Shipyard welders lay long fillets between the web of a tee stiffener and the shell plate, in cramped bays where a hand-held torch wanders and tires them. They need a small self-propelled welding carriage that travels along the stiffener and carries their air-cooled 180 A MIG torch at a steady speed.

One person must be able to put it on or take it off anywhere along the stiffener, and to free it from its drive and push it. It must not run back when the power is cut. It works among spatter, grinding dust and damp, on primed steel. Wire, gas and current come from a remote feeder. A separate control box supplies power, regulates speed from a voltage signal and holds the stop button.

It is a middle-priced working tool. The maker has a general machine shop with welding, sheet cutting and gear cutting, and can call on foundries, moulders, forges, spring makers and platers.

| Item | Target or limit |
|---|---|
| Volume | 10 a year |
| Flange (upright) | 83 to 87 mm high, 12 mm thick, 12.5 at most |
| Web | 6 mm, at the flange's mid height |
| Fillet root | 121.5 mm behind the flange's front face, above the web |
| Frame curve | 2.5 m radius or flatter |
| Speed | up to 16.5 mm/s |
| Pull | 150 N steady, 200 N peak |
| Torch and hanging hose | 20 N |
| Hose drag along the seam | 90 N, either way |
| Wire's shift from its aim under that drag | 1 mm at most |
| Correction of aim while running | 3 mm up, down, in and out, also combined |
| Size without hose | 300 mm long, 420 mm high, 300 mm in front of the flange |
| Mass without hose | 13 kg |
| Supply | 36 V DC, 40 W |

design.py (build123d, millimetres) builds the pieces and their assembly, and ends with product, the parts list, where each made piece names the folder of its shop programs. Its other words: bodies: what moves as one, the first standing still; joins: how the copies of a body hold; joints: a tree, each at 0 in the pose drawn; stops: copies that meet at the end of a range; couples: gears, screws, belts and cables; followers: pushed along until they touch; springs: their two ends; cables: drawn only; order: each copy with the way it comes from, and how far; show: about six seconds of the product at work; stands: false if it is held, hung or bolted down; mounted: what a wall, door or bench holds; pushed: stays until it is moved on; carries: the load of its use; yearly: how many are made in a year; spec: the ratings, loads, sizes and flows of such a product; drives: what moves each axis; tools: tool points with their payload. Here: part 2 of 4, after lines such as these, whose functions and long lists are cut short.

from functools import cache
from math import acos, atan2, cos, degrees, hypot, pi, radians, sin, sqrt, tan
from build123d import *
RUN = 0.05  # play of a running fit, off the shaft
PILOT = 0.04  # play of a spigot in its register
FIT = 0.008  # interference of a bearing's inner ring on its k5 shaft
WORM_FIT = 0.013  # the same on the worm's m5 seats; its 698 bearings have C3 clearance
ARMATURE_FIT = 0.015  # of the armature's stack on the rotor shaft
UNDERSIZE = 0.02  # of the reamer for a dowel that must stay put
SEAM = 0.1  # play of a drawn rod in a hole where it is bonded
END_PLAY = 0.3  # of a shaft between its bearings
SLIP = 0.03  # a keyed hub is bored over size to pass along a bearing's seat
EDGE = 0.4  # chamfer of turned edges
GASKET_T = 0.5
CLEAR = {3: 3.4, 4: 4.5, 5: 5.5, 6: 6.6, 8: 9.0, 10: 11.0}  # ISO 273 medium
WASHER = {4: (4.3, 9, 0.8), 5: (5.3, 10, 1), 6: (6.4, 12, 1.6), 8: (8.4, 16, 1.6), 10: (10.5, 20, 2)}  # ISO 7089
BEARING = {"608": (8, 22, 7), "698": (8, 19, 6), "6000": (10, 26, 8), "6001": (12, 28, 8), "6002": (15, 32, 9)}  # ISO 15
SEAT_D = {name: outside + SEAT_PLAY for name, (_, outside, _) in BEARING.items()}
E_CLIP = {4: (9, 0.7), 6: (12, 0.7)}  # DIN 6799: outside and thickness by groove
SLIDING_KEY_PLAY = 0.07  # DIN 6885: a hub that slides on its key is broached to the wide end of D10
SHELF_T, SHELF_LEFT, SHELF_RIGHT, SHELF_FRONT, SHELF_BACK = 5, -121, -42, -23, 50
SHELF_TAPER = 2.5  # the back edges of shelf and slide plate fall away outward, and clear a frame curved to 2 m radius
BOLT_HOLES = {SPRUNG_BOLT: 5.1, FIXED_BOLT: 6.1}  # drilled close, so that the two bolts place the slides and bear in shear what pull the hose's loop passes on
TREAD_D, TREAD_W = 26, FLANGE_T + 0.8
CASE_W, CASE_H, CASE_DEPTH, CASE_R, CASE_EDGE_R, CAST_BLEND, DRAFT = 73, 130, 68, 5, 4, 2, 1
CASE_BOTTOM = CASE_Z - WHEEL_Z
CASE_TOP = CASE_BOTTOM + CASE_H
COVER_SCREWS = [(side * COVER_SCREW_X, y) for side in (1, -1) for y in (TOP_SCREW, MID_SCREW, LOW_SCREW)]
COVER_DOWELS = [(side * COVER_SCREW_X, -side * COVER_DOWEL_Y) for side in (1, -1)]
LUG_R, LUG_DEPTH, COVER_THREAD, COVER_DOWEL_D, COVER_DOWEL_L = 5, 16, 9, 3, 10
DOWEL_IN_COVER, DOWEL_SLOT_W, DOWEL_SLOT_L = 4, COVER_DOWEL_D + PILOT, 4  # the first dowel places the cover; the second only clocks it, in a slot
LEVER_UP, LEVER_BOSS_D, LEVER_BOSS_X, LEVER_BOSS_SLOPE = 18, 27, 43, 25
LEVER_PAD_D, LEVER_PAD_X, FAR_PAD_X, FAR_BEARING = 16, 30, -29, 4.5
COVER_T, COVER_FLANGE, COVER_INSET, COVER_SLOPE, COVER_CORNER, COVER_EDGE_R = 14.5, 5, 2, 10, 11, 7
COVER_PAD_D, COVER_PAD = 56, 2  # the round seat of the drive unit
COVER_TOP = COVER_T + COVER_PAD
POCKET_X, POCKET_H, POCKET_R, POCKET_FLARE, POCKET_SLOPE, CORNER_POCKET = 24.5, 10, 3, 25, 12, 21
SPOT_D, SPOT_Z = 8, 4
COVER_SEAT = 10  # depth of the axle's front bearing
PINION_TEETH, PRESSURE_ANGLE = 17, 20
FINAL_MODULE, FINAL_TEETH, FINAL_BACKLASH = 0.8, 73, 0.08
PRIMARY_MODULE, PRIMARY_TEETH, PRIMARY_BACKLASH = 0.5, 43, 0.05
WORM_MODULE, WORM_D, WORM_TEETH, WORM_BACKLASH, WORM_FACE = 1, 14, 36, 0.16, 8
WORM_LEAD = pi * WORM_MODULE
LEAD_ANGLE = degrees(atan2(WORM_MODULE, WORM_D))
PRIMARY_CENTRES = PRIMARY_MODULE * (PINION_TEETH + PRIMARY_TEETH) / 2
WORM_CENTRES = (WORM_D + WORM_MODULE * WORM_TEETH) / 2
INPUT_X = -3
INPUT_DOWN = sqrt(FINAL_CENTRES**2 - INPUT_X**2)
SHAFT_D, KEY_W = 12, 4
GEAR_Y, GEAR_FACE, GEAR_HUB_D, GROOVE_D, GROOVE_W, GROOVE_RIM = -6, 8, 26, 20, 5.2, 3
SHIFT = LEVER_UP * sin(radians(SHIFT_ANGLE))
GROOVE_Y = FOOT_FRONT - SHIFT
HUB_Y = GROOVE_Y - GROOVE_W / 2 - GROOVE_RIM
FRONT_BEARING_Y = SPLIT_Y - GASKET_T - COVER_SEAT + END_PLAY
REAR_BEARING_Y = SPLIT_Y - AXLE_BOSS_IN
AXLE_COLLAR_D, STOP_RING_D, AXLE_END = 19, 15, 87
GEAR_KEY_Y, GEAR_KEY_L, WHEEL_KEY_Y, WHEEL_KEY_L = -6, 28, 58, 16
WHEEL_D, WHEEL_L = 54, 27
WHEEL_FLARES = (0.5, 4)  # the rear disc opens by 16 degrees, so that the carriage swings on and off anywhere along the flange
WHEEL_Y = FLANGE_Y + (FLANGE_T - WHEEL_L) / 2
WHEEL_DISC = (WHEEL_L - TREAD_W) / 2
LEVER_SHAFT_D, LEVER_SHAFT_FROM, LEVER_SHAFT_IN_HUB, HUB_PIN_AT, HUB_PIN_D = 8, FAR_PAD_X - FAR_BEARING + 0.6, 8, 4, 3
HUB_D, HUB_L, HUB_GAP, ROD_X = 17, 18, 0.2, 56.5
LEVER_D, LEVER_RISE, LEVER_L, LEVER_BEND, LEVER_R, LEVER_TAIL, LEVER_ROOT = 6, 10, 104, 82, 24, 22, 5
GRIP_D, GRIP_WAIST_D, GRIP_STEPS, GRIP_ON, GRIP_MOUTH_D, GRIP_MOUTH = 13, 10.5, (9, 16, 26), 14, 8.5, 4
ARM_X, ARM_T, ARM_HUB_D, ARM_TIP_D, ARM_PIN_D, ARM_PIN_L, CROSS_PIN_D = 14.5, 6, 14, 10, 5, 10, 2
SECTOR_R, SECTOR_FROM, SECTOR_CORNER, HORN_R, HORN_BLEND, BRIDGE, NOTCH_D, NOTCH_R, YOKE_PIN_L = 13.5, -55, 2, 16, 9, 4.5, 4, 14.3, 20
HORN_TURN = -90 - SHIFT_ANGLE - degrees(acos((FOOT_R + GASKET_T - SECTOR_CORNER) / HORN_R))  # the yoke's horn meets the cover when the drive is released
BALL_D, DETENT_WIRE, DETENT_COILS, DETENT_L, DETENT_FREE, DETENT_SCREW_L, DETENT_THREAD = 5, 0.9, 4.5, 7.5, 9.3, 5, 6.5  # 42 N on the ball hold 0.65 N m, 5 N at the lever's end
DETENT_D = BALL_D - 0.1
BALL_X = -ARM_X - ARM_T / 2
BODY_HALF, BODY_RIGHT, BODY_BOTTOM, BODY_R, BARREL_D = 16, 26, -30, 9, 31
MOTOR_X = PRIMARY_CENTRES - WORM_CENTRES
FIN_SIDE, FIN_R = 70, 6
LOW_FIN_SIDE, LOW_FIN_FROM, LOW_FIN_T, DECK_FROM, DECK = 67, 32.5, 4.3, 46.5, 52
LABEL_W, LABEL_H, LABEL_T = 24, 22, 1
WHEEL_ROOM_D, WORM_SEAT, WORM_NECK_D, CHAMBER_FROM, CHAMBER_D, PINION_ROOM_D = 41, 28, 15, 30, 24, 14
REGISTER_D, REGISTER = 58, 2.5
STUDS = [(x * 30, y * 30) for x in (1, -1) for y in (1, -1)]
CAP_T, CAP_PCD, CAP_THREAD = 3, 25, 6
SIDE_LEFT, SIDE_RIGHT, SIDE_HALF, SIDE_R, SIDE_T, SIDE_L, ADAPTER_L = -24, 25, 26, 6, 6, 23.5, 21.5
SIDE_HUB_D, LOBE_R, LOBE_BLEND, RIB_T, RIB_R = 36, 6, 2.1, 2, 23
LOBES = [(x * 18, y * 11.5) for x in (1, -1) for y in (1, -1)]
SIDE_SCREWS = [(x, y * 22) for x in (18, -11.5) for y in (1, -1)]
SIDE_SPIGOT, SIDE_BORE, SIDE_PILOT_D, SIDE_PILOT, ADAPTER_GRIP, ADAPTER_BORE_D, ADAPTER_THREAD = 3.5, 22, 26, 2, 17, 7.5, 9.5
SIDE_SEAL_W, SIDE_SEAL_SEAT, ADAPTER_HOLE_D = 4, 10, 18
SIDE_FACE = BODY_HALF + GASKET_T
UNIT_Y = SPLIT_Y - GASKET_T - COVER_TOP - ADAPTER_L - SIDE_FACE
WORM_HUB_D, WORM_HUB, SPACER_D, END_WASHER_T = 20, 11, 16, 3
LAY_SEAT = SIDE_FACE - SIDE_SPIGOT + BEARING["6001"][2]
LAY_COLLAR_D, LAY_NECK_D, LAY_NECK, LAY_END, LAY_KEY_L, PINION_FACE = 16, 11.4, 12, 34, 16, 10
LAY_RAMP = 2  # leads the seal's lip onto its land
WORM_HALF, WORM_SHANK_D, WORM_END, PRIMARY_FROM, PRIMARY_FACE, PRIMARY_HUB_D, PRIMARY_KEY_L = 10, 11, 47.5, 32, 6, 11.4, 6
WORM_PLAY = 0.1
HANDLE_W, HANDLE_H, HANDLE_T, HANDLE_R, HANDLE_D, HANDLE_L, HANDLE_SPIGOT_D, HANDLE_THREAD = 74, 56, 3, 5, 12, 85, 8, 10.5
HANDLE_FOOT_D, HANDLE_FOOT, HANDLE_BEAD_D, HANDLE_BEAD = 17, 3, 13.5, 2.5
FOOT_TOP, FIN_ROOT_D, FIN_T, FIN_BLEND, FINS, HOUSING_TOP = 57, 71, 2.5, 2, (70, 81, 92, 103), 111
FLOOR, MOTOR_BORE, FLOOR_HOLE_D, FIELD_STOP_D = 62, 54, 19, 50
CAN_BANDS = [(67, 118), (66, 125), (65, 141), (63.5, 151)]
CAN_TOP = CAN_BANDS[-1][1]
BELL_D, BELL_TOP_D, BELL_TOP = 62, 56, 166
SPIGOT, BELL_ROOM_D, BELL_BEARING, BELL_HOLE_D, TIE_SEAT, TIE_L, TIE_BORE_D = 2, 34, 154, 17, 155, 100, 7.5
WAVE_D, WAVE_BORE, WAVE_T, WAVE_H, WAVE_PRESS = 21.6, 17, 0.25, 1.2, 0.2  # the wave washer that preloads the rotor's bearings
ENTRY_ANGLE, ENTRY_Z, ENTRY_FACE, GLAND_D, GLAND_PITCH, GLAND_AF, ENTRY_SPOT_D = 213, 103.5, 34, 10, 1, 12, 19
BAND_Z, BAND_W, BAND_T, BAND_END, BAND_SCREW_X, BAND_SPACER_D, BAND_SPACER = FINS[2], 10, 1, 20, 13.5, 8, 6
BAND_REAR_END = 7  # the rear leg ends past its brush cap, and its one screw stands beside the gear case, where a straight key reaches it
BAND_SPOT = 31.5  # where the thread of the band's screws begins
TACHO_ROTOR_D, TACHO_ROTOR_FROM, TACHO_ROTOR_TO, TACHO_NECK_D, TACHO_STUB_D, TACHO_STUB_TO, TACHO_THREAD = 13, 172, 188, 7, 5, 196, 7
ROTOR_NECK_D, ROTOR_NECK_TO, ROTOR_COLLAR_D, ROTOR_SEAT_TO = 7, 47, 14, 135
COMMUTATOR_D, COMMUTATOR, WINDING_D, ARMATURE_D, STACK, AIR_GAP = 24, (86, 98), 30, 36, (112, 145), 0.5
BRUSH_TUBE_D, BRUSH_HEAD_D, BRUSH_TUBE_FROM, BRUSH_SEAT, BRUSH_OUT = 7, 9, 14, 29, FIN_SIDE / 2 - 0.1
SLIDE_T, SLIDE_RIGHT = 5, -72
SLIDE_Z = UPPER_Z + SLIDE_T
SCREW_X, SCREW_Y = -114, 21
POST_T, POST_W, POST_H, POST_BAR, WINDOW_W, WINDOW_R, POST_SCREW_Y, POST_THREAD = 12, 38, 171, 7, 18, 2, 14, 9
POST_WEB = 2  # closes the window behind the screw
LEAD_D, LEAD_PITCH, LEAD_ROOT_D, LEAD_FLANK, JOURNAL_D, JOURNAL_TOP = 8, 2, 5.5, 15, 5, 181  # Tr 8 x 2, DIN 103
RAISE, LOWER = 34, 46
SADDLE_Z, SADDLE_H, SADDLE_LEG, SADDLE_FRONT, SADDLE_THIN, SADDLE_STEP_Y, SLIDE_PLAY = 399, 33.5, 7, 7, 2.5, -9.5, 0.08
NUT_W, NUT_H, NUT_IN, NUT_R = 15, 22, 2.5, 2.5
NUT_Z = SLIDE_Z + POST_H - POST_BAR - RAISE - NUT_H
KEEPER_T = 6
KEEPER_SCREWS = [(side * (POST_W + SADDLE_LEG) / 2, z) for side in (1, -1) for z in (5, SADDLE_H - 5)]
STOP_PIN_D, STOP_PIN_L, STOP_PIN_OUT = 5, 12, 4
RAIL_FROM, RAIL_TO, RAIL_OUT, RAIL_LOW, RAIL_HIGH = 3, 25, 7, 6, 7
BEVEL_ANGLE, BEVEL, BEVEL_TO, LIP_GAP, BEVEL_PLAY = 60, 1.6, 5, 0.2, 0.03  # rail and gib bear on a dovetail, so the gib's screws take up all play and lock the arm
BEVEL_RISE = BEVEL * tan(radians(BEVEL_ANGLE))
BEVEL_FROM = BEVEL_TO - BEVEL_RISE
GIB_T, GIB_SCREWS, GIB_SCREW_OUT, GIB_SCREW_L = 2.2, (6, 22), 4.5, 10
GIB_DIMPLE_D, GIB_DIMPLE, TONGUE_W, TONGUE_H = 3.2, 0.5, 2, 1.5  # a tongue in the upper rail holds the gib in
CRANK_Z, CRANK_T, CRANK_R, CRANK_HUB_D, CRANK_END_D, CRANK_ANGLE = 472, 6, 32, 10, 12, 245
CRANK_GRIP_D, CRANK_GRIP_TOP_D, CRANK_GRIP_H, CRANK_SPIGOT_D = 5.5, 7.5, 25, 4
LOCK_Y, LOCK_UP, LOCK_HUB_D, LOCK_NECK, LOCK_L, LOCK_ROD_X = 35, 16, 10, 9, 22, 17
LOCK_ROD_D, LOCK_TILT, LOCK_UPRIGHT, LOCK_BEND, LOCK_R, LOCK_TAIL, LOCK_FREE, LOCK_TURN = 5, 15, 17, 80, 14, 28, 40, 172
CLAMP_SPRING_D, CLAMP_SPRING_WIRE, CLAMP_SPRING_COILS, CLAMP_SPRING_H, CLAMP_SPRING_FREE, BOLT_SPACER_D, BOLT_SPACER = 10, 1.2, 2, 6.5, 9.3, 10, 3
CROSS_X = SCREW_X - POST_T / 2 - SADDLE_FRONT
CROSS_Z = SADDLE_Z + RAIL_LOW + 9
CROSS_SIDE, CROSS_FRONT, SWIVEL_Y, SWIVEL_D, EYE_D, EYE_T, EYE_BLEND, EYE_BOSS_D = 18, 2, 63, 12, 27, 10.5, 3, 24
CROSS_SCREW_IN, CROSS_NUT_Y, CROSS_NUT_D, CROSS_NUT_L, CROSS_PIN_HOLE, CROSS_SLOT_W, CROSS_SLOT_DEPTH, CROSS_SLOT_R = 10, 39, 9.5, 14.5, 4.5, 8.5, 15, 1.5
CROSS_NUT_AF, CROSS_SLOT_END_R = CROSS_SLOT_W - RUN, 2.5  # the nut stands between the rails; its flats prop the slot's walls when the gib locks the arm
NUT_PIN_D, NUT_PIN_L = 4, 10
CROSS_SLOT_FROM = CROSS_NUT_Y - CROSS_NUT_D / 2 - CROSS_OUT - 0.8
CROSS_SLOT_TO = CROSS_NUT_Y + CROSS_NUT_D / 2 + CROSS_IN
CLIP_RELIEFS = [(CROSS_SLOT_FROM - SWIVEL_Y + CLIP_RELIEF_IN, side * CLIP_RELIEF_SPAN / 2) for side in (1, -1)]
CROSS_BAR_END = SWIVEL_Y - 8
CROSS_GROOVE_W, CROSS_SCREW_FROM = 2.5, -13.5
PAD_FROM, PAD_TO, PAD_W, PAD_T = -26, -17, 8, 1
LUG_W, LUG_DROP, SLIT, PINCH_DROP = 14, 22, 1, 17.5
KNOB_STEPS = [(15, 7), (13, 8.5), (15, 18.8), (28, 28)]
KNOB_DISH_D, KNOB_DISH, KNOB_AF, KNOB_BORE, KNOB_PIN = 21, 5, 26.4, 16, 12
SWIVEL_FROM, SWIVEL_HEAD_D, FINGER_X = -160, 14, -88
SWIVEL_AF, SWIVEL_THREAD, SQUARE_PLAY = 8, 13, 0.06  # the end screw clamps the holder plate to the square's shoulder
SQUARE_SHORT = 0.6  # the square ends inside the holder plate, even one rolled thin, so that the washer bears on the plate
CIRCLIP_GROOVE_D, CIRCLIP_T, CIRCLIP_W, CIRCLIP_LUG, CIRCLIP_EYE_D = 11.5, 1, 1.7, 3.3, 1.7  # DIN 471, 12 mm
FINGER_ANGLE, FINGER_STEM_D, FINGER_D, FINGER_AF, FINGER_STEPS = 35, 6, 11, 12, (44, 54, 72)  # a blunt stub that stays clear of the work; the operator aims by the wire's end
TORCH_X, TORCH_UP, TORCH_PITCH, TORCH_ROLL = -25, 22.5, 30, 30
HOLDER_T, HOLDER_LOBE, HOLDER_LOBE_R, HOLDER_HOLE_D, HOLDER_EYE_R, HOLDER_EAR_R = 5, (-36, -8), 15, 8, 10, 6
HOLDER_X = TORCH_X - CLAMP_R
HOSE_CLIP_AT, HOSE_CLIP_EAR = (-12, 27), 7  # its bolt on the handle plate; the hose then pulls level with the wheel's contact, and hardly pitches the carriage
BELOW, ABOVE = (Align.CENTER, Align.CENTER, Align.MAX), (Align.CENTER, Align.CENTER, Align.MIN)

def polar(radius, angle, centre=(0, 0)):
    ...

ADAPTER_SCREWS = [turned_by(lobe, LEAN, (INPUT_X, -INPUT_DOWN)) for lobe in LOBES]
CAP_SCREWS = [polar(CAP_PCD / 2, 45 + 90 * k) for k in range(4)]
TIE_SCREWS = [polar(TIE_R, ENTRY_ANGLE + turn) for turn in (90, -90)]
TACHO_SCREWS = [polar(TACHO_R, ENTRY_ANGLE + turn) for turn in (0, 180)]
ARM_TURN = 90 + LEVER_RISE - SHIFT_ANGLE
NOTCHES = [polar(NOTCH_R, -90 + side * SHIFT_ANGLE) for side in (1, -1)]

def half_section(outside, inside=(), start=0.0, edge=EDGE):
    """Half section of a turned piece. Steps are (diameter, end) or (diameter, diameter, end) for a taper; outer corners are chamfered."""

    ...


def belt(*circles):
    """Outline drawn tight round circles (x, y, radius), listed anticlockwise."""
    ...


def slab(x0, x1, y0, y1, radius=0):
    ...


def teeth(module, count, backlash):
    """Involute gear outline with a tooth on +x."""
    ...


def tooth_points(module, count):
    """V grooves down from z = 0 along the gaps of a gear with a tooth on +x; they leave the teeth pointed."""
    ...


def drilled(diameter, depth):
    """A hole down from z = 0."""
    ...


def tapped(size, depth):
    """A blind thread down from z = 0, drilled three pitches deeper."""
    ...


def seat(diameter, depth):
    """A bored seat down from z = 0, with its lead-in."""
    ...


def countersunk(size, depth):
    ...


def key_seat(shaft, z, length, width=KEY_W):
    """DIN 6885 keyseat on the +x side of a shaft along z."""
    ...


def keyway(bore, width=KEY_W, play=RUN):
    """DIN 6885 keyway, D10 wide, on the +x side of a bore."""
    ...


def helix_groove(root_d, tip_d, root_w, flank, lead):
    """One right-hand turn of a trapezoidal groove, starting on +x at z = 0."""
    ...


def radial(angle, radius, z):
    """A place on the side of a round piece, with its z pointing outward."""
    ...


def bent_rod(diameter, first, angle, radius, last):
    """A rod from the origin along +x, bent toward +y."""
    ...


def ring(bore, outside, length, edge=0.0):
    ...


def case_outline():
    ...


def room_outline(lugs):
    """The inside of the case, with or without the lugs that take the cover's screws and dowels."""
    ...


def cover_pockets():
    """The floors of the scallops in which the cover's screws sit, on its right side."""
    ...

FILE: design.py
def cover_body(stock=0):
    """The cover as it leaves the sand; stock stands on the faces that are machined."""
    with BuildPart() as scallops:
        for floor in cover_pockets():
            extrude(Plane.XY.offset(COVER_FLANGE) * floor, COVER_T, dir=(0, 0, 1), taper=-POCKET_SLOPE)
        mirror(about=Plane.YZ)
    with BuildPart() as body:
        extrude(Plane.XY.offset(-stock) * case_outline(), COVER_FLANGE + stock, taper=DRAFT)
        with BuildSketch(Plane.XY.offset(COVER_FLANGE)):
            add(slab(COVER_INSET - CASE_W / 2, CASE_W / 2 - COVER_INSET, CASE_BOTTOM + COVER_INSET, CASE_TOP - COVER_INSET, COVER_CORNER))
        extrude(amount=COVER_T - COVER_FLANGE, taper=COVER_SLOPE)
        fillet(body.faces().sort_by(Axis.Z)[-1].edges(), COVER_EDGE_R)
        with BuildSketch(Plane.XY.offset(COVER_FLANGE)):
            with Locations((INPUT_X, -INPUT_DOWN)):
                Circle(COVER_PAD_D / 2 + (COVER_TOP - COVER_FLANGE) * tan(radians(COVER_SLOPE)))
        extrude(amount=COVER_TOP + stock - COVER_FLANGE, taper=COVER_SLOPE)
        fillet(body.edges(Select.NEW), CAST_BLEND)
        add(scallops.part, mode=Mode.SUBTRACT)
    return body.part


def dowel_slot():
    """The slot for the cover's second dowel, pointing at the first."""
    first, second = map(Vector, COVER_DOWELS)
    with BuildSketch() as slot:
        with Locations(second):
            SlotOverall(DOWEL_SLOT_L, DOWEL_SLOT_W, rotation=degrees(atan2(first.Y - second.Y, first.X - second.X)))
    return slot.sketch


def make_case_cover():
    with BuildPart() as cover:
        add(cover_body())
        with Locations([(x, y, COVER_T) for x, y in COVER_SCREWS]):
            CounterBoreHole(CLEAR[4] / 2, SPOT_D / 2, COVER_T - SPOT_Z)
        with Locations((INPUT_X, -INPUT_DOWN)):
            Hole(SIDE_PILOT_D / 2)
        with Locations([(x, y, COVER_TOP) for x, y in ADAPTER_SCREWS]):
            add(tapped(4, ADAPTER_THREAD), mode=Mode.SUBTRACT)
        with Locations((BALL_X, LEVER_UP, COVER_T)):
            CounterBoreHole((BALL_D + 0.1) / 2, 6 / 2, DETENT_THREAD)  # for the detent, behind the motor
        with Locations(Rot(180, 0, 0)):
            add(seat(SEAT_D["6000"], COVER_SEAT), mode=Mode.SUBTRACT)
            add(drilled(18, COVER_SEAT + 0.5), mode=Mode.SUBTRACT)  # clears the inner ring
        with Locations(COVER_DOWELS[0]):
            Cylinder(COVER_DOWEL_D / 2, DOWEL_IN_COVER, align=ABOVE, mode=Mode.SUBTRACT)
        extrude(dowel_slot(), DOWEL_IN_COVER, mode=Mode.SUBTRACT)
    return cover.part


def make_case_gasket():
    with BuildPart() as gasket:
        with BuildSketch():
            add(slab(0.3 - CASE_W / 2, CASE_W / 2 - 0.3, CASE_BOTTOM + 0.3, CASE_TOP - 0.3, CASE_R))
            add(room_outline(True), mode=Mode.SUBTRACT)
            with Locations(COVER_SCREWS):
                Circle(CLEAR[4] / 2, mode=Mode.SUBTRACT)
            with Locations(COVER_DOWELS):
                Circle(CLEAR[COVER_DOWEL_D] / 2, mode=Mode.SUBTRACT)
        extrude(amount=GASKET_T)
    return gasket.part


# Pieces on the wheel axle have the product's y as their z.
WHEEL_END = WHEEL_Y + WHEEL_L
AXLE_STEPS = [(10 + FIT, HUB_Y), (SHAFT_D - 0.03, GEAR_Y + GEAR_FACE + 2 * SHIFT), (AXLE_COLLAR_D, REAR_BEARING_Y), (15 + FIT, WHEEL_Y), (SHAFT_D - 0.02, WHEEL_END - 2), (7.8, WHEEL_END + 1), (10, AXLE_END)]


def make_wheel_axle():
    with BuildPart() as axle:
        revolve(half_section(AXLE_STEPS, start=FRONT_BEARING_Y, edge=0.3), Axis.Z)
        add(key_seat(SHAFT_D, GEAR_KEY_Y, GEAR_KEY_L), mode=Mode.SUBTRACT)
        add(key_seat(SHAFT_D, WHEEL_KEY_Y, WHEEL_KEY_L), mode=Mode.SUBTRACT)
    return axle.part


def make_stop_ring():
    return ring(10.1, STOP_RING_D, HUB_Y - FRONT_BEARING_Y - BEARING["6000"][2], 0.2)


def make_clutch_gear():
    with BuildPart() as gear:
        revolve(half_section([(GEAR_HUB_D, GROOVE_Y - GROOVE_W / 2), (GROOVE_D, GROOVE_Y + GROOVE_W / 2), (GEAR_HUB_D, GEAR_Y + GEAR_FACE)], start=HUB_Y, edge=0.3), Axis.Z)
        extrude(Plane.XY.offset(GEAR_Y) * teeth(FINAL_MODULE, FINAL_TEETH, FINAL_BACKLASH), GEAR_FACE)
        with Locations(Location((0, 0, GEAR_Y), (180, 0, 0))):
            add(tooth_points(FINAL_MODULE, FINAL_TEETH), mode=Mode.SUBTRACT)
        Hole(SHAFT_D / 2)
        extrude(keyway(SHAFT_D, play=SLIDING_KEY_PLAY), -2 * HUB_Y, both=True, mode=Mode.SUBTRACT)
    return gear.part


def make_drive_wheel():
    front, rear = WHEEL_FLARES
    tread_to = WHEEL_DISC + TREAD_W
    steps = [(WHEEL_D, WHEEL_DISC - front), (WHEEL_D, TREAD_D, WHEEL_DISC), (TREAD_D, tread_to), (TREAD_D, WHEEL_D, tread_to + rear), (WHEEL_D, WHEEL_L)]
    with BuildPart() as wheel:  # the tread between the discs is knurled
        revolve(half_section(steps, [(SHAFT_D, WHEEL_L)]), Axis.Z)
        extrude(keyway(SHAFT_D), WHEEL_L, mode=Mode.SUBTRACT)
    return wheel.part


# Pieces on the lever's shaft have the product's x as their z, and the lever's rod along their x.
HUB_X = LEVER_BOSS_X + HUB_GAP
CLIP_X = LEVER_PAD_X - E_CLIP[6][1]
YOKE_HALF, YOKE_PIN_X = ARM_X + ARM_T, ARM_X + ARM_T / 2


def make_lever_shaft():
    steps = [(LEVER_SHAFT_D - RUN, CLIP_X), (6, LEVER_PAD_X + 0.05), (LEVER_SHAFT_D - RUN, HUB_X + LEVER_SHAFT_IN_HUB)]
    with BuildPart() as shaft:
        revolve(half_section(steps, start=LEVER_SHAFT_FROM, edge=0), Axis.Z)
        chamfer(shaft.edges().group_by(Axis.Z)[0] + shaft.edges().group_by(Axis.Z)[-1], EDGE)
        with Locations(Location((0, 0, HUB_X + HUB_PIN_AT), (0, 90, 0))):
            Hole(HUB_PIN_D / 2)
        with Locations(radial(ARM_TURN - 90, 0, YOKE_PIN_X)):
            Hole(HUB_PIN_D / 2)
    return shaft.part


def yoke_outline():
    horn, corner = polar(HORN_R, HORN_TURN), polar(SECTOR_R - SECTOR_CORNER, SECTOR_FROM)
    with BuildSketch() as outline:
        Circle(SECTOR_R)
        Polygon((0, 0), *[polar(2 * SECTOR_R, turn) for turn in (HORN_TURN, -90, SECTOR_FROM)], align=None, mode=Mode.INTERSECT)
        add(belt((LEVER_UP, 0, ARM_TIP_D / 2), (0, 0, ARM_HUB_D / 2), (*horn, SECTOR_CORNER), (*corner, SECTOR_CORNER)))
        fillet([v for v in vertices() if abs(hypot(v.X, v.Y) - SECTOR_R) < 0.01 and v.X < 0], HORN_BLEND)
    return outline.sketch


def make_shift_yoke():
    """Two arms along x and the bridge between them; the detent's notches are in the left one."""
    with BuildPart() as yoke:
        extrude(yoke_outline(), YOKE_HALF, both=True)
        extrude(Plane.XY.offset(-ARM_X) * slab(-BRIDGE, 2 * LEVER_UP, -LEVER_UP, LEVER_UP), 2 * ARM_X, mode=Mode.SUBTRACT)
        with Locations((0, 0, YOKE_HALF)):
            add(seat(LEVER_SHAFT_D, 2 * YOKE_HALF), mode=Mode.SUBTRACT)
        with Locations((LEVER_UP, 0)):
            Hole((ARM_PIN_D - UNDERSIZE) / 2)
        with Locations([(x, y, -ARM_X) for x, y in NOTCHES]):
            add(drilled(NOTCH_D, ARM_T), mode=Mode.SUBTRACT)
        with Locations(radial(-90, 0, YOKE_PIN_X)):
            Hole(HUB_PIN_D / 2)
    return yoke.part


def make_lever_hub():
    with BuildPart() as hub:
        revolve(half_section([(HUB_D, HUB_X + HUB_L)], [(LEVER_SHAFT_D, HUB_X + LEVER_SHAFT_IN_HUB + 0.5), (0, HUB_X + HUB_L)], start=HUB_X), Axis.Z)
        with Locations(Location((HUB_D / 2, 0, ROD_X), (0, 90, 0))):
            add(drilled(LEVER_D + SEAM, HUB_D / 2 + LEVER_ROOT + 0.5), mode=Mode.SUBTRACT)
        with Locations(Location((0, 0, HUB_X + HUB_PIN_AT), (0, 90, 0))):
            Hole(HUB_PIN_D / 2)
    return hub.part


def make_lever_rod():
    return bent_rod(LEVER_D, LEVER_ROOT + LEVER_L, LEVER_BEND, LEVER_R, LEVER_TAIL)


def make_lever_sleeve():
    top, waist, end = GRIP_STEPS
    with BuildPart() as sleeve:
        revolve(half_section([(GRIP_D, top), (GRIP_WAIST_D, waist), (GRIP_D, end)], [(LEVER_D + SEAM, end - GRIP_MOUTH), (GRIP_MOUTH_D, end)]), Axis.Z)
    return sleeve.part


def make_detent_spring():
    return ring(DETENT_D - 2 * DETENT_WIRE, DETENT_D, DETENT_L)


# ================================================================ drive unit
def upright(x, y):
    """A plane across the drive unit at height y, with its z up the motor's axis."""
    return Plane((x, y, 0), (1, 0, 0), (0, 1, 0))


def cast_plate(side, low, high):
    """A square fin about the motor's axis, drafted from the parting."""
    with BuildPart() as plate:
        for way in (1, -1):
            extrude(slab(MOTOR_X - side / 2, MOTOR_X + side / 2, low, high), way * side / 2, taper=DRAFT)
        extrude(upright(MOTOR_X, low) * slab(-side / 2 - 0.1, side / 2 + 0.1, -side / 2, side / 2, FIN_R), high - low, mode=Mode.INTERSECT)
    return plate.part


def worm_housing_body(stock=0):
    """The outside of the worm housing as it leaves the sand."""
    with BuildPart() as body:
        with BuildSketch() as side:
            add(slab(-WORM_CENTRES, BODY_RIGHT, BODY_BOTTOM, LOW_FIN_FROM + 2))
            fillet(vertices().group_by(Axis.X)[-1].sort_by(Axis.Y)[0], BODY_R)
            add(slab(-WORM_CENTRES, BODY_RIGHT - BODY_R, 0, DECK_FROM + 2))
        extrude(side.sketch, BODY_HALF, taper=DRAFT)
        mirror(about=Plane.XY)
        with Locations(upright(-WORM_CENTRES, BODY_BOTTOM - 0.5)):
            Cylinder(BARREL_D / 2, DECK_FROM - BODY_BOTTOM + 2, align=ABOVE, rotation=(0, 0, 180))
        add(cast_plate(LOW_FIN_SIDE, LOW_FIN_FROM, LOW_FIN_FROM + LOW_FIN_T))
        add(cast_plate(FIN_SIDE, DECK_FROM, DECK + 1 + stock))
        for way in (1, -1):
            extrude(slab(0, BODY_RIGHT + LABEL_T, -LABEL_H / 2, LABEL_H / 2, LABEL_T), way * LABEL_W / 2, taper=DRAFT)  # seat of the rating plate
    return body.part


def gear_chamber():
    return belt((-PRIMARY_CENTRES, 0, CHAMBER_D / 2), (0, 0, PINION_ROOM_D / 2))


def make_worm_housing():
    with BuildPart() as housing:
        add(worm_housing_body())
        split(bisect_by=upright(0, DECK), keep=Keep.BOTTOM)
        split(bisect_by=upright(0, BODY_BOTTOM), keep=Keep.TOP)
        for way in (0, 180):
            with Locations(Rot(way, 0, 0) * Pos(0, 0, BODY_HALF)):
                add(seat(WHEEL_ROOM_D, BODY_HALF), mode=Mode.SUBTRACT)
        with Locations(SIDE_SCREWS):
            Hole(CLEAR[3] / 2)
        with Locations(upright(-WORM_CENTRES, BODY_BOTTOM) * Rot(180, 0, 0)):
            add(seat(SEAT_D["698"], WORM_SEAT - BODY_BOTTOM), mode=Mode.SUBTRACT)
            add(drilled(WORM_NECK_D, DECK - BODY_BOTTOM), mode=Mode.SUBTRACT)
            with Locations(CAP_SCREWS):
                add(tapped(3, CAP_THREAD), mode=Mode.SUBTRACT)
        with BuildSketch(upright(MOTOR_X, DECK)):
            add(gear_chamber())
        extrude(amount=CHAMBER_FROM - DECK, mode=Mode.SUBTRACT)
        with Locations(upright(MOTOR_X, DECK)):
            add(seat(REGISTER_D, REGISTER), mode=Mode.SUBTRACT)
            with Locations(STUDS):
                add(drilled(4, DECK - DECK_FROM), mode=Mode.SUBTRACT)
    return housing.part


def side_outline():
    return slab(SIDE_LEFT, SIDE_RIGHT, -SIDE_HALF, SIDE_HALF, SIDE_R)


def lobed_hub():
    with BuildSketch() as hub:
        Circle(SIDE_HUB_D / 2)
        with Locations(LOBES):
            Circle(LOBE_R - 0.2)
        for turn in (0, 90):
            SlotOverall(2 * RIB_R, RIB_T, rotation=turn)
        fillet([v for v in vertices() if abs(hypot(v.X, v.Y) - SIDE_HUB_D / 2) < 0.01], LOBE_BLEND)
    return hub.sketch


def side_body(length, bore, play=0):
    """What the side cover and the adapter share."""
    with BuildPart() as body:
        extrude(side_outline(), SIDE_T)
        extrude(lobed_hub(), length)
        Cylinder((WHEEL_ROOM_D - PILOT) / 2, SIDE_SPIGOT, align=BELOW)
        Hole(bore / 2)
        with Locations(Location((0, 0, -SIDE_SPIGOT), (180, 0, 0))):
            add(seat(SEAT_D["6001"], BEARING["6001"][2] + play), mode=Mode.SUBTRACT)
    return body.part


def make_side_cover():
    with BuildPart() as cover:
        add(side_body(SIDE_L, SIDE_BORE, END_PLAY))
        with Locations(SIDE_SCREWS):
            Hole(CLEAR[3] / 2)
        with Locations([(x, y, SIDE_L) for x, y in LOBES]):
            add(tapped(5, HANDLE_THREAD), mode=Mode.SUBTRACT)
    return cover.part


def make_adapter():
    with BuildPart() as adapter:
        add(side_body(ADAPTER_L, ADAPTER_HOLE_D))
        with Locations(Location((0, 0, LAY_SEAT - SIDE_FACE), (180, 0, 0))):
            add(seat(SIDE_BORE, SIDE_SEAL_SEAT + SIDE_FACE - LAY_SEAT), mode=Mode.SUBTRACT)
        with Locations((0, 0, ADAPTER_L)):
            add(ring(ADAPTER_HOLE_D, SIDE_PILOT_D - PILOT, SIDE_PILOT))
        with Locations(SIDE_SCREWS):
            Hole(3 / 2)
        with Locations(LOBES):
            Hole(CLEAR[4] / 2)
        with Locations([(x, y, ADAPTER_L - ADAPTER_GRIP) for x, y in LOBES]):
            add(drilled(ADAPTER_BORE_D, ADAPTER_L), mode=Mode.SUBTRACT)
    return adapter.part


def make_side_gasket():
    with BuildPart() as gasket:
        extrude(side_outline(), GASKET_T)
        Hole((WHEEL_ROOM_D + 0.4) / 2)
        with Locations(SIDE_SCREWS):
            Hole(CLEAR[3] / 2)
    return gasket.part


def make_worm_cap():
    spigot = -BODY_BOTTOM - WORM_SEAT - WORM_PLAY
    with BuildPart() as cap:
        revolve(half_section([(BARREL_D, 0), (BEARING["698"][1] - PILOT, spigot)], [(0, spigot - 1), (14, spigot)], start=-CAP_T, edge=0.3), Axis.Z)
        with Locations(CAP_SCREWS):
            Hole(CLEAR[3] / 2)
    return cap.part


WORM_TIP_D, WORM_ROOT_D = WORM_D + 2 * WORM_MODULE, WORM_D - 2.5 * WORM_MODULE
WORM_ROOT_W = round(WORM_LEAD / 2 - 2.5 * WORM_MODULE * tan(radians(PRESSURE_ANGLE)), 2)
WORM_SHOULDER = WORM_SEAT - BEARING["698"][2]
PRIMARY_TO = PRIMARY_FROM + PRIMARY_FACE
PRIMARY_KEY_Z = PRIMARY_TO - 1.5 - PRIMARY_KEY_L / 2
WORM_STEPS = [(8 + WORM_FIT, -WORM_SHOULDER), (WORM_SHANK_D, -WORM_HALF), (WORM_TIP_D, WORM_HALF), (WORM_SHANK_D, WORM_SHOULDER), (8 + WORM_FIT, PRIMARY_TO - 0.5), (4.6, PRIMARY_TO + 1.5), (6, WORM_END)]


def make_worm():
    with BuildPart() as worm:
        revolve(half_section(WORM_STEPS, start=-WORM_SEAT, edge=0.3), Axis.Z)
        with Locations([(0, 0, turn * WORM_LEAD) for turn in range(-4, 4)]):
            add(helix_groove(WORM_ROOT_D, WORM_TIP_D, WORM_ROOT_W, PRESSURE_ANGLE, WORM_LEAD), mode=Mode.SUBTRACT)
        add(key_seat(8, PRIMARY_KEY_Z, PRIMARY_KEY_L, 2), mode=Mode.SUBTRACT)
    return worm.part


def make_worm_wheel():
    """Hobbed straight through at the worm's lead angle, with no throat."""
    twist = degrees(WORM_FACE * tan(radians(LEAD_ANGLE)) / (WORM_MODULE * WORM_TEETH / 2))
    rim = (Location((0, 0, -WORM_FACE / 2), -twist / 2) * teeth(WORM_MODULE, WORM_TEETH, WORM_BACKLASH)).face()
    with BuildPart() as wheel:
        add(Solid.extrude_linear_with_rotation(rim, (0, 0, -WORM_FACE / 2), (0, 0, WORM_FACE), twist))
        revolve(half_section([(WORM_HUB_D, WORM_HUB)], start=-WORM_HUB), Axis.Z)
        Hole((SHAFT_D + SLIP) / 2)
        extrude(keyway(SHAFT_D), WORM_HUB, both=True, mode=Mode.SUBTRACT)
    return wheel.part


def make_spacer_ring():
    return ring(SHAFT_D + 0.1, SPACER_D, SIDE_FACE - SIDE_SPIGOT - WORM_HUB)

def make_end_washer():
    return ring(WASHER[8][0], SPACER_D, END_WASHER_T, 0.2)


# The layshaft's z runs from the worm wheel toward the gear case.
PINION_FROM = GEAR_Y + (GEAR_FACE - PINION_FACE) / 2 - UNIT_Y
LAY_STEPS = [(8, -LAY_SEAT - 1.3), (6.2, 1 - LAY_SEAT), (SHAFT_D + FIT, LAY_SEAT), (LAY_COLLAR_D, PINION_FROM - LAY_NECK - LAY_RAMP), (LAY_COLLAR_D, LAY_COLLAR_D - LAY_RAMP, PINION_FROM - LAY_NECK), (LAY_NECK_D, PINION_FROM)]


def make_layshaft():
    with BuildPart() as shaft:
        revolve(half_section(LAY_STEPS[:-1] + [(LAY_NECK_D, PINION_FROM + 1)], start=-LAY_END, edge=0.3), Axis.Z)
        extrude(Plane.XY.offset(PINION_FROM) * teeth(FINAL_MODULE, PINION_TEETH, FINAL_BACKLASH), PINION_FACE)
        with Locations((0, 0, PINION_FROM + PINION_FACE)):
            add(tooth_points(FINAL_MODULE, PINION_TEETH), mode=Mode.SUBTRACT)
        add(key_seat(SHAFT_D, 0, LAY_KEY_L), mode=Mode.SUBTRACT)
    return shaft.part


def make_primary_gear():
    with BuildPart() as gear:
        revolve(half_section([(PRIMARY_HUB_D, PRIMARY_TO)], start=WORM_SEAT, edge=0), Axis.Z)
        extrude(Plane.XY.offset(PRIMARY_FROM) * teeth(PRIMARY_MODULE, PRIMARY_TEETH, PRIMARY_BACKLASH), PRIMARY_FACE)
        with Locations((0, 0, PRIMARY_TO)):
            Hole((8 + SLIP) / 2)
        extrude(keyway(8, 2), PRIMARY_TO, mode=Mode.SUBTRACT)
    return gear.part


def make_handle_plate():
    with BuildPart() as plate:
        extrude(slab(-HANDLE_W / 2, HANDLE_W / 2, -HANDLE_H / 2, HANDLE_H / 2, HANDLE_R), HANDLE_T)
        clip_x, clip_y = HOSE_CLIP_AT
        extrude(slab(clip_x - HOSE_CLIP_EAR, clip_x + HOSE_CLIP_EAR, 0, clip_y + HOSE_CLIP_EAR, HANDLE_R), HANDLE_T)  # the hose clip's ear
        with Locations(HOSE_CLIP_AT):
            Hole(CLEAR[5] / 2)
        Hole((HANDLE_SPIGOT_D + 0.2) / 2)
        with Locations(LOBES):
            Hole(CLEAR[5] / 2)
    return plate.part


def make_handle_rod():
    with BuildPart() as rod:
        steps = [(HANDLE_SPIGOT_D, 0), (HANDLE_FOOT_D, 0.5), (HANDLE_FOOT_D, HANDLE_D, HANDLE_FOOT), (HANDLE_D, HANDLE_L - HANDLE_BEAD), (HANDLE_BEAD_D, HANDLE_L)]
        revolve(half_section(steps, start=0.5 - HANDLE_T, edge=0.6), Axis.Z)
    return rod.part


# ================================================================ motor
FLOOR_FROM = DECK - REGISTER + 0.2
ROTOR_FROM = PRIMARY_FROM - 1
ROTOR_STEPS = [(ROTOR_NECK_D, ROTOR_NECK_TO), (10 + FIT, FLOOR), (ROTOR_COLLAR_D, COMMUTATOR[0]), (SHAFT_D + ARMATURE_FIT, ROTOR_SEAT_TO), (SHAFT_D - 0.2, BELL_BEARING), (8 + FIT, BELL_BEARING + BEARING["608"][2]),
               (TACHO_NECK_D, TACHO_ROTOR_FROM), (TACHO_STUB_D - 0.02, TACHO_ROTOR_TO - 2.5), (3.8, TACHO_ROTOR_TO - 0.5), (TACHO_STUB_D, TACHO_STUB_TO)]
FIN_GAPS = list(zip([FOOT_TOP] + [z + FIN_T / 2 for z in FINS], [z - FIN_T / 2 for z in FINS] + [HOUSING_TOP + 2 * FIN_BLEND]))
BAND_SCREWS = [(BAND_SCREW_X, -1), (-BAND_SCREW_X, -1), (-BAND_SCREW_X, 1)]


def band_place(x, side, out):
    return Location((x, side * out, BAND_Z), (-90 * side, 0, 0))


def make_finned_housing():
    with BuildPart() as housing:
        extrude(Plane.XY.offset(DECK) * slab(-FIN_SIDE / 2, FIN_SIDE / 2, -FIN_SIDE / 2, FIN_SIDE / 2, FIN_R), HOUSING_TOP - DECK)
        with BuildSketch(Plane.XZ):
            for low, high in FIN_GAPS:
                add(slab(FIN_ROOT_D / 2, FIN_SIDE, low, high, FIN_BLEND))
        revolve(axis=Axis.Z, mode=Mode.SUBTRACT)
        revolve(half_section([(REGISTER_D - PILOT, DECK + 1)], start=FLOOR_FROM), Axis.Z)
        with Locations((0, 0, HOUSING_TOP)):
            add(seat(MOTOR_BORE, HOUSING_TOP - FLOOR), mode=Mode.SUBTRACT)
        with Locations((0, 0, FLOOR)):
            add(seat(SEAT_D["6000"], BEARING["6000"][2]), mode=Mode.SUBTRACT)
            add(drilled(FLOOR_HOLE_D, FLOOR), mode=Mode.SUBTRACT)
            with Locations(TIE_SCREWS):
                add(drilled(4, FLOOR), mode=Mode.SUBTRACT)
            with Locations(STUDS):
                add(drilled(CLEAR[4], FLOOR), mode=Mode.SUBTRACT)
        with Locations(radial(ENTRY_ANGLE, FIN_SIDE, ENTRY_Z)):
            add(drilled(ENTRY_SPOT_D, FIN_SIDE - ENTRY_FACE), mode=Mode.SUBTRACT)
            add(drilled(GLAND_D, FIN_SIDE - MOTOR_BORE / 4), mode=Mode.SUBTRACT)
        with Locations([band_place(x, side, FIN_SIDE / 2) for x, side in BAND_SCREWS]):
            add(drilled(CLEAR[4], FIN_SIDE / 2 - BAND_SPOT), mode=Mode.SUBTRACT)
            add(drilled(4, FIN_SIDE / 4), mode=Mode.SUBTRACT)
        with Locations([band_place(0, side, FIN_SIDE / 2) for side in (-1, 1)]):
            add(drilled(BRUSH_HEAD_D, FIN_SIDE / 2 - BRUSH_SEAT), mode=Mode.SUBTRACT)
            add(drilled(BRUSH_TUBE_D, FIN_SIDE / 4), mode=Mode.SUBTRACT)
    return housing.part


def make_motor_can():
    with BuildPart() as can:
        revolve(half_section([(MOTOR_BORE - PILOT, HOUSING_TOP), *CAN_BANDS], [(FIELD_STOP_D, STACK[0]), (MOTOR_BORE, CAN_TOP)], start=HOUSING_TOP - SPIGOT), Axis.Z)
    return can.part


BELL_SEAT = BEARING["608"][2] + WAVE_H


def make_end_bell():
    with BuildPart() as bell:
        revolve(half_section([(MOTOR_BORE - PILOT, CAN_TOP), (BELL_D, BELL_TOP_D, BELL_TOP)], [(BELL_ROOM_D, BELL_BEARING), (SEAT_D["608"], BELL_BEARING + BELL_SEAT), (BELL_HOLE_D, BELL_TOP)], start=CAN_TOP - SPIGOT), Axis.Z)
        with Locations([(x, y, BELL_TOP) for x, y in TIE_SCREWS]):
            CounterBoreHole(CLEAR[4] / 2, TIE_BORE_D / 2, BELL_TOP - TIE_SEAT)
        with Locations([(x, y, BELL_TOP) for x, y in TACHO_SCREWS]):
            add(tapped(4, TACHO_THREAD), mode=Mode.SUBTRACT)
    return bell.part


def make_rotor_shaft():
    with BuildPart() as shaft:
        revolve(half_section(ROTOR_STEPS, start=ROTOR_FROM + 1, edge=0.3), Axis.Z)
        extrude(Plane.XY.offset(ROTOR_FROM) * teeth(PRIMARY_MODULE, PINION_TEETH, PRIMARY_BACKLASH), PRIMARY_FACE + 2)
    return shaft.part


def make_motor_band():
    half = FIN_SIDE / 2
    with BuildPart() as band:
        with BuildSketch(Plane.XY.offset(BAND_Z)):
            add(slab(-half - BAND_T, FIN_SIDE, -half - BAND_T, half + BAND_T, FIN_R + BAND_T))
            add(slab(-half, FIN_SIDE, -half, half, FIN_R), mode=Mode.SUBTRACT)
            add([slab(BAND_END, 2 * FIN_SIDE, -FIN_SIDE, 0), slab(BAND_REAR_END, 2 * FIN_SIDE, 0, FIN_SIDE)], mode=Mode.SUBTRACT)
        extrude(amount=BAND_W / 2, both=True)
        with Locations([band_place(x, side, half + BAND_T) for x, side in BAND_SCREWS]):
            add(drilled(CLEAR[4], BAND_T), mode=Mode.SUBTRACT)
    return band.part


def make_band_spacer():
    return ring(CLEAR[4], BAND_SPACER_D, BAND_SPACER, 0.2)


# ================================================================ height slide; x is the product's y from the screw, y is up, z is the product's x
POST_HALF = POST_T / 2
POST_BACK = POST_HALF + POST_WEB
WINDOW_H = POST_H - POST_BAR
STOP_PIN = (POST_SCREW_Y, SADDLE_Z - LOWER - SLIDE_Z - STOP_PIN_D / 2)
CHANNEL_FLOOR, CHANNEL_Z = -POST_HALF - SLIDE_PLAY / 2, POST_BACK + SLIDE_PLAY / 2
SADDLE_HALF = POST_W / 2 + SADDLE_LEG
SADDLE_FACE = -POST_HALF - SADDLE_FRONT
GIB_Y = RAIL_LOW + CROSS_SIDE
GIB_SCREW_Z = SADDLE_FACE - GIB_SCREW_OUT
ARM_OUT = BEVEL_PLAY  # of the cross arm from the saddle's face


def make_slide_plate():
    with BuildPart() as plate:
        with BuildSketch():
            Polygon((SHELF_LEFT, SHELF_FRONT), (SLIDE_RIGHT, SHELF_FRONT), (SLIDE_RIGHT, SHELF_BACK), (SHELF_LEFT, SHELF_BACK - SHELF_TAPER), align=None)
            fillet(vertices(), 1)
        extrude(amount=SLIDE_T)
        for at, diameter in BOLT_HOLES.items():
            with Locations(at):
                Hole(diameter / 2)
        with Locations((SCREW_X, SCREW_Y)):
            Hole(JOURNAL_D / 2)
        with Locations([Location((SCREW_X, SCREW_Y + side * POST_SCREW_Y, 0), (180, 0, 0)) for side in (1, -1)]):
            add(countersunk(5, SLIDE_T), mode=Mode.SUBTRACT)
    return plate.part


def make_slide_frame():
    with BuildPart() as frame:
        extrude(Plane.XY.offset(-POST_HALF) * slab(-POST_W / 2, POST_W / 2, 0, POST_H), POST_T + POST_WEB)
        extrude(slab(-WINDOW_W / 2, WINDOW_W / 2, -POST_H, WINDOW_H, WINDOW_R), POST_HALF, both=True, mode=Mode.SUBTRACT)
        with Locations(upright(0, POST_H)):
            add(drilled(JOURNAL_D, POST_BAR), mode=Mode.SUBTRACT)
        with Locations([Location((side * POST_SCREW_Y, 0, 0), (90, 0, 0)) for side in (1, -1)]):
            add(tapped(5, POST_THREAD), mode=Mode.SUBTRACT)
        with Locations((*STOP_PIN, POST_BACK)):
            add(drilled(STOP_PIN_D - UNDERSIZE, STOP_PIN_L - STOP_PIN_OUT + 1), mode=Mode.SUBTRACT)
    return frame.part


LEAD_ROOT_W = round(LEAD_PITCH / 2 - (LEAD_D - LEAD_PITCH / 2 - LEAD_ROOT_D) * tan(radians(LEAD_FLANK)), 2)
LEAD_STEPS = [(JOURNAL_D - RUN, 0), (LEAD_D, WINDOW_H - END_PLAY), (JOURNAL_D - RUN, JOURNAL_TOP)]
CRANK_PIN_Z = CRANK_Z + CRANK_T / 2 - SLIDE_Z


def make_height_screw():
    with BuildPart() as screw:
        revolve(half_section(LEAD_STEPS, start=1 - SLIDE_T, edge=0), Axis.Z)
        with Locations([Location((0, 0, turn * LEAD_PITCH), 90) for turn in range(-1, WINDOW_H // LEAD_PITCH + 1)]):
            add(helix_groove(LEAD_ROOT_D, LEAD_D, LEAD_ROOT_W, LEAD_FLANK, LEAD_PITCH), mode=Mode.SUBTRACT)
        with Locations(Location((0, 0, CRANK_PIN_Z), (90, 0, 0))):
            Hole(CROSS_PIN_D / 2)
    return screw.part


def make_height_nut():
    """Block nut Tr 8 x 2 with z along the screw; its nose floats in the saddle's pocket."""
    with BuildPart() as tap:
        Cylinder((LEAD_D + 0.3) / 2, NUT_H, align=ABOVE, rotation=(0, 0, CRANK_ANGLE))
        with Locations([Location((0, 0, turn * LEAD_PITCH), CRANK_ANGLE + 90) for turn in range(-1, NUT_H // LEAD_PITCH + 1)]):
            add(helix_groove(LEAD_D - LEAD_PITCH, LEAD_D + 0.3, LEAD_ROOT_W, LEAD_FLANK, LEAD_PITCH), mode=Mode.SUBTRACT)
    with BuildPart() as nut:
        with BuildSketch(Plane.YZ.offset(POST_HALF - 0.3)):
            add(slab(-NUT_W / 2, NUT_W / 2, 0, NUT_H, NUT_R))
        extrude(amount=0.4 - POST_T - NUT_IN)
        add(tap.part, mode=Mode.SUBTRACT)
    return nut.part


def lip_section():
    """The bevelled lip of rail and gib; x is out from the saddle's face, and y into the cross arm from its flank."""
    foot = ARM_OUT + BEVEL_FROM + BEVEL_PLAY - LIP_GAP * tan(radians(BEVEL_ANGLE))
    with BuildSketch() as section:
        Polygon((foot, -LIP_GAP), (RAIL_OUT, -LIP_GAP), (RAIL_OUT, BEVEL - LIP_GAP), (foot + BEVEL_RISE, BEVEL - LIP_GAP), align=None)
    return section.sketch


def make_saddle():
    with BuildPart() as saddle:
        extrude(Plane.XY.offset(SADDLE_FACE) * slab(-SADDLE_HALF, SADDLE_HALF, 0, SADDLE_H), CHANNEL_Z - SADDLE_FACE)
        extrude(Plane.XY.offset(CHANNEL_FLOOR) * slab(-(POST_W + SLIDE_PLAY) / 2, (POST_W + SLIDE_PLAY) / 2, 0, SADDLE_H), CHANNEL_Z - CHANNEL_FLOOR, mode=Mode.SUBTRACT)
        extrude(Plane.XY.offset(SADDLE_FACE) * slab(-SADDLE_HALF, SADDLE_STEP_Y, 0, SADDLE_H), SADDLE_FRONT - SADDLE_THIN, mode=Mode.SUBTRACT)  # clears the knob
        with BuildSketch(Plane.XY.offset(-POST_HALF - NUT_IN)):
            add(slab(-NUT_W / 2 - RUN, NUT_W / 2 + RUN, NUT_Z - SADDLE_Z - RUN, NUT_Z - SADDLE_Z + NUT_H + RUN, NUT_R))
        extrude(amount=NUT_IN, mode=Mode.SUBTRACT)
        with BuildSketch(Plane.XY.offset(SADDLE_FACE)):
            add(slab(RAIL_FROM, RAIL_TO, 0, RAIL_LOW - LIP_GAP))
            add(slab(RAIL_FROM, RAIL_TO, SADDLE_H - RAIL_HIGH, SADDLE_H))
        extrude(amount=-RAIL_OUT)
        extrude(Plane((RAIL_FROM, RAIL_LOW, SADDLE_FACE), (0, 0, -1), (1, 0, 0)) * lip_section(), RAIL_TO - RAIL_FROM, dir=(1, 0, 0))
        extrude(Plane.XY.offset(SADDLE_FACE) * slab(RAIL_FROM, RAIL_TO, SADDLE_H - RAIL_HIGH, SADDLE_H - RAIL_HIGH + TONGUE_H), -TONGUE_W, mode=Mode.SUBTRACT)
        with Locations((CROSS_NUT_Y - SCREW_Y, CROSS_Z - SADDLE_Z)):
            Hole((NUT_PIN_D - UNDERSIZE) / 2)
        with Locations([(x, y, CHANNEL_Z) for x, y in KEEPER_SCREWS]):
            add(tapped(3, CAP_THREAD), mode=Mode.SUBTRACT)
        with Locations([Location((x, SADDLE_H, GIB_SCREW_Z), (-90, 0, 0)) for x in GIB_SCREWS]):
            add(drilled(3, RAIL_HIGH), mode=Mode.SUBTRACT)
    return saddle.part


def make_keeper():
    with BuildPart() as keeper:
        extrude(slab(-SADDLE_HALF, SADDLE_HALF, 0, SADDLE_H, 1), KEEPER_T)
        with Locations(KEEPER_SCREWS):
            Hole(CLEAR[3] / 2)
        with Locations((LOCK_Y - SCREW_Y, LOCK_UP)):
            Hole(6 / 2)
    return keeper.part


GIB_TONGUE = SADDLE_H - RAIL_HIGH + TONGUE_H - GIB_Y - LIP_GAP


def make_gib():
    """With z up from the arm's top, and y out from the saddle's face."""
    underside = Plane.XY.offset(LIP_GAP)
    with BuildPart() as gib:
        extrude(underside * slab(RAIL_FROM, RAIL_TO, BEVEL_PLAY, RAIL_OUT), GIB_T - LIP_GAP)
        extrude(Plane((RAIL_FROM, 0, 0), (0, 1, 0), (-1, 0, 0)) * lip_section(), RAIL_TO - RAIL_FROM, dir=(1, 0, 0))
        extrude(underside * slab(RAIL_FROM, RAIL_TO, BEVEL_PLAY, TONGUE_W - BEVEL_PLAY), GIB_TONGUE - LIP_GAP)
        with Locations([(x, GIB_SCREW_OUT, GIB_T) for x in GIB_SCREWS]):
            add(drilled(GIB_DIMPLE_D, GIB_DIMPLE), mode=Mode.SUBTRACT)
    return gib.part


def make_crank():
    with BuildPart() as crank:
        extrude(belt((0, 0, CRANK_HUB_D / 2), (CRANK_R, 0, CRANK_END_D / 2)), CRANK_T)
        Hole(JOURNAL_D / 2)
        with Locations((CRANK_R, 0)):
            Hole(CRANK_SPIGOT_D / 2)
        with Locations(Location((0, 0, CRANK_T / 2), (90, 0, 0))):
            Hole(CROSS_PIN_D / 2)
    return crank.part


def make_crank_grip():
    with BuildPart() as grip:
        revolve(half_section([(CRANK_SPIGOT_D - PILOT, 0), (CRANK_GRIP_D, CRANK_GRIP_TOP_D, CRANK_GRIP_H)], start=0.5 - CRANK_T, edge=0), Axis.Z)
        fillet(grip.edges().sort_by(Axis.Z)[-1], 2)
        chamfer(grip.edges().sort_by(Axis.Z)[0], 0.3)
    return grip.part


def make_lock_screw():
    with BuildPart() as screw:
        revolve(half_section([(6, LOCK_NECK - 2), (4.6, LOCK_NECK), (LOCK_HUB_D, LOCK_L)]), Axis.Z)
        with Locations(Location((0, 0, LOCK_ROD_X), (0, 90, 0))):
            Hole((LOCK_ROD_D + SEAM) / 2)
    return screw.part


def make_lock_lever():
    return bent_rod(LOCK_ROD_D, LOCK_HUB_D / 2 + LOCK_UPRIGHT, LOCK_BEND, LOCK_R, LOCK_TAIL)


def make_clamp_spring():
    return ring(CLAMP_SPRING_D - 2 * CLAMP_SPRING_WIRE, CLAMP_SPRING_D, CLAMP_SPRING_H)


def make_bolt_spacer():
    return ring(CLEAR[6], BOLT_SPACER_D, BOLT_SPACER, 0.2)


# ================================================================ cross slide and torch holder
BAR_HALF = (CROSS_SIDE - SLIDE_PLAY) / 2
EYE_MID = EYE_T / 2 - CROSS_SIDE
SWIVEL_TO = HOLDER_X - HOLDER_T
CIRCLIP_X = CROSS_X - CROSS_SIDE + EYE_T + RUN
SWIVEL_STEPS = [(SWIVEL_HEAD_D, CROSS_X - CROSS_SIDE - PAD_T - 2 * RUN), (SWIVEL_D - 0.02, HOLDER_X - SQUARE_SHORT)]
FINGER_TURN = FINGER_ANGLE - 90 + TORCH_PITCH
FINGER_FROM = SWIVEL_STEPS[1][0] / 2


def cross_arm_outline():
    with BuildSketch() as outline:
        add(slab(CROSS_FRONT - SWIVEL_Y, 0, -BAR_HALF, BAR_HALF))
        Circle(EYE_D / 2)
        add(slab(-LUG_W / 2, LUG_W / 2, -LUG_DROP, 0, 2))
        fillet([v for v in vertices() if abs(hypot(v.X, v.Y) - EYE_D / 2) < 0.01 and abs(v.Y) > 1], EYE_BLEND)
    return outline.sketch


def cross_slot():
    with BuildSketch() as slot:
        add(slab(CROSS_SLOT_FROM - SWIVEL_Y, CROSS_SLOT_TO - SWIVEL_Y, -CROSS_SLOT_W / 2, CROSS_SLOT_W / 2))
        fillet(vertices().group_by(Axis.X)[0], CROSS_SLOT_R)
        fillet(vertices().group_by(Axis.X)[-1], CROSS_SLOT_END_R)
    return slot.sketch


def cross_arm_pads():
    """What stands out of the outer face: the eye's boss and a square pad."""
    with BuildSketch() as pads:
        Circle(EYE_BOSS_D / 2)
        add(slab(PAD_FROM, PAD_TO, -PAD_W / 2, PAD_W / 2, 1))
    return pads.sketch


def make_cross_arm():
    """With its origin on the swivel's axis, in the face that runs on the saddle."""
    with BuildPart() as arm:
        extrude(slab(CROSS_FRONT - SWIVEL_Y, CROSS_BAR_END - SWIVEL_Y, -BAR_HALF, BAR_HALF), -CROSS_SIDE)
        extrude(Plane.XY.offset(-CROSS_SIDE) * cross_arm_outline(), EYE_T, dir=(0, 0, 1))
        extrude(Plane.XY.offset(-CROSS_SIDE) * cross_arm_pads(), PAD_T, dir=(0, 0, -1))
        Hole(SWIVEL_D / 2)
        extrude(slab(-SLIT / 2, SLIT / 2, -LUG_DROP, 0), -CROSS_SIDE - PAD_T, mode=Mode.SUBTRACT)
        extrude(cross_slot(), -CROSS_SLOT_DEPTH, mode=Mode.SUBTRACT)
        with Locations(CLIP_RELIEFS):
            add(drilled(2 * CROSS_SLOT_R, CROSS_SLOT_DEPTH), mode=Mode.SUBTRACT)
        with BuildSketch(Plane.YZ):
            flank, floor, wall = CROSS_SIDE / 2, CROSS_SIDE / 2 - BEVEL, -BEVEL_TO - CROSS_GROOVE_W
            Polygon((flank, -BEVEL_FROM), (floor, -BEVEL_TO), (floor, wall), (flank, wall), align=None)
            mirror(about=Plane.YZ)
        extrude(amount=SWIVEL_Y, dir=(-1, 0, 0), mode=Mode.SUBTRACT)
        with Locations(Location((CROSS_FRONT - SWIVEL_Y, 0, -CROSS_SCREW_IN), (0, -90, 0))):
            add(drilled(6, CROSS_SLOT_FROM), mode=Mode.SUBTRACT)
        with Locations(Location((-LUG_W / 2, -PINCH_DROP, EYE_MID), (0, -90, 0))):
            add(drilled(CLEAR[4], LUG_W / 2), mode=Mode.SUBTRACT)
            add(drilled(4, LUG_W), mode=Mode.SUBTRACT)
    return arm.part


CROSS_CLIP_Y, KNOB_PIN_Y = CROSS_SLOT_FROM + 0.1, CROSS_FRONT - RUN - KNOB_PIN
CROSS_SCREW_STEPS = [(6 - RUN, CROSS_CLIP_Y - 0.05), (4, CROSS_CLIP_Y + E_CLIP[4][1]), (6, CROSS_SLOT_TO - 1)]


def make_cross_screw():
    with BuildPart() as screw:
        revolve(half_section(CROSS_SCREW_STEPS, start=CROSS_SCREW_FROM, edge=0), Axis.Z)
        chamfer(screw.edges().group_by(Axis.Z)[0] + screw.edges().group_by(Axis.Z)[-1], 0.6)
        with Locations(Location((0, 0, KNOB_PIN_Y), (90, 0, 0))):
            Hole(CROSS_PIN_D / 2)
    return screw.part


def make_cross_nut():
    with BuildPart() as nut:
        revolve(half_section([(CROSS_NUT_D, CROSS_NUT_L)], [(NUT_PIN_D + 0.1, CROSS_PIN_HOLE), (0, CROSS_NUT_L)], start=0.2, edge=0.3), Axis.Z)
        Box(2 * CROSS_NUT_D, CROSS_NUT_AF, CROSS_NUT_L, align=ABOVE, mode=Mode.INTERSECT)
        with Locations(Location((0, 0, CROSS_SCREW_IN), (0, 90, 0))):
            Hole(6 / 2)
    return nut.part


def make_knob():
    top = KNOB_STEPS[-1][1]
    with BuildPart() as knob:
        revolve(half_section(KNOB_STEPS, [(6, KNOB_BORE), (0, top - KNOB_DISH), (KNOB_DISH_D, KNOB_DISH_D + 2, top)]), Axis.Z)
        with BuildSketch():
            RegularPolygon(KNOB_AF / 2, 6, major_radius=False)  # finger flats
        extrude(amount=top, mode=Mode.INTERSECT)
        with Locations(Location((0, 0, KNOB_PIN), (0, 90, 0))):
            Hole(CROSS_PIN_D / 2)
    return knob.part


def make_swivel_shaft():
    """Along z, with x toward the torch's nozzle."""
    with BuildPart() as shaft:
        revolve(half_section(SWIVEL_STEPS, start=SWIVEL_FROM), Axis.Z)
        with Locations((0, 0, CIRCLIP_X - RUN)):
            add(ring(CIRCLIP_GROOVE_D, SWIVEL_HEAD_D, CIRCLIP_T + 2 * RUN), mode=Mode.SUBTRACT)
        with BuildSketch(Plane.XY.offset(SWIVEL_TO)):
            Circle(SWIVEL_D)
            Rectangle(SWIVEL_AF - SQUARE_PLAY, SWIVEL_AF - SQUARE_PLAY, mode=Mode.SUBTRACT)
        extrude(amount=HOLDER_T, mode=Mode.SUBTRACT)
        with Locations((0, 0, HOLDER_X - SQUARE_SHORT)):
            add(tapped(5, SWIVEL_THREAD), mode=Mode.SUBTRACT)
    return shaft.part
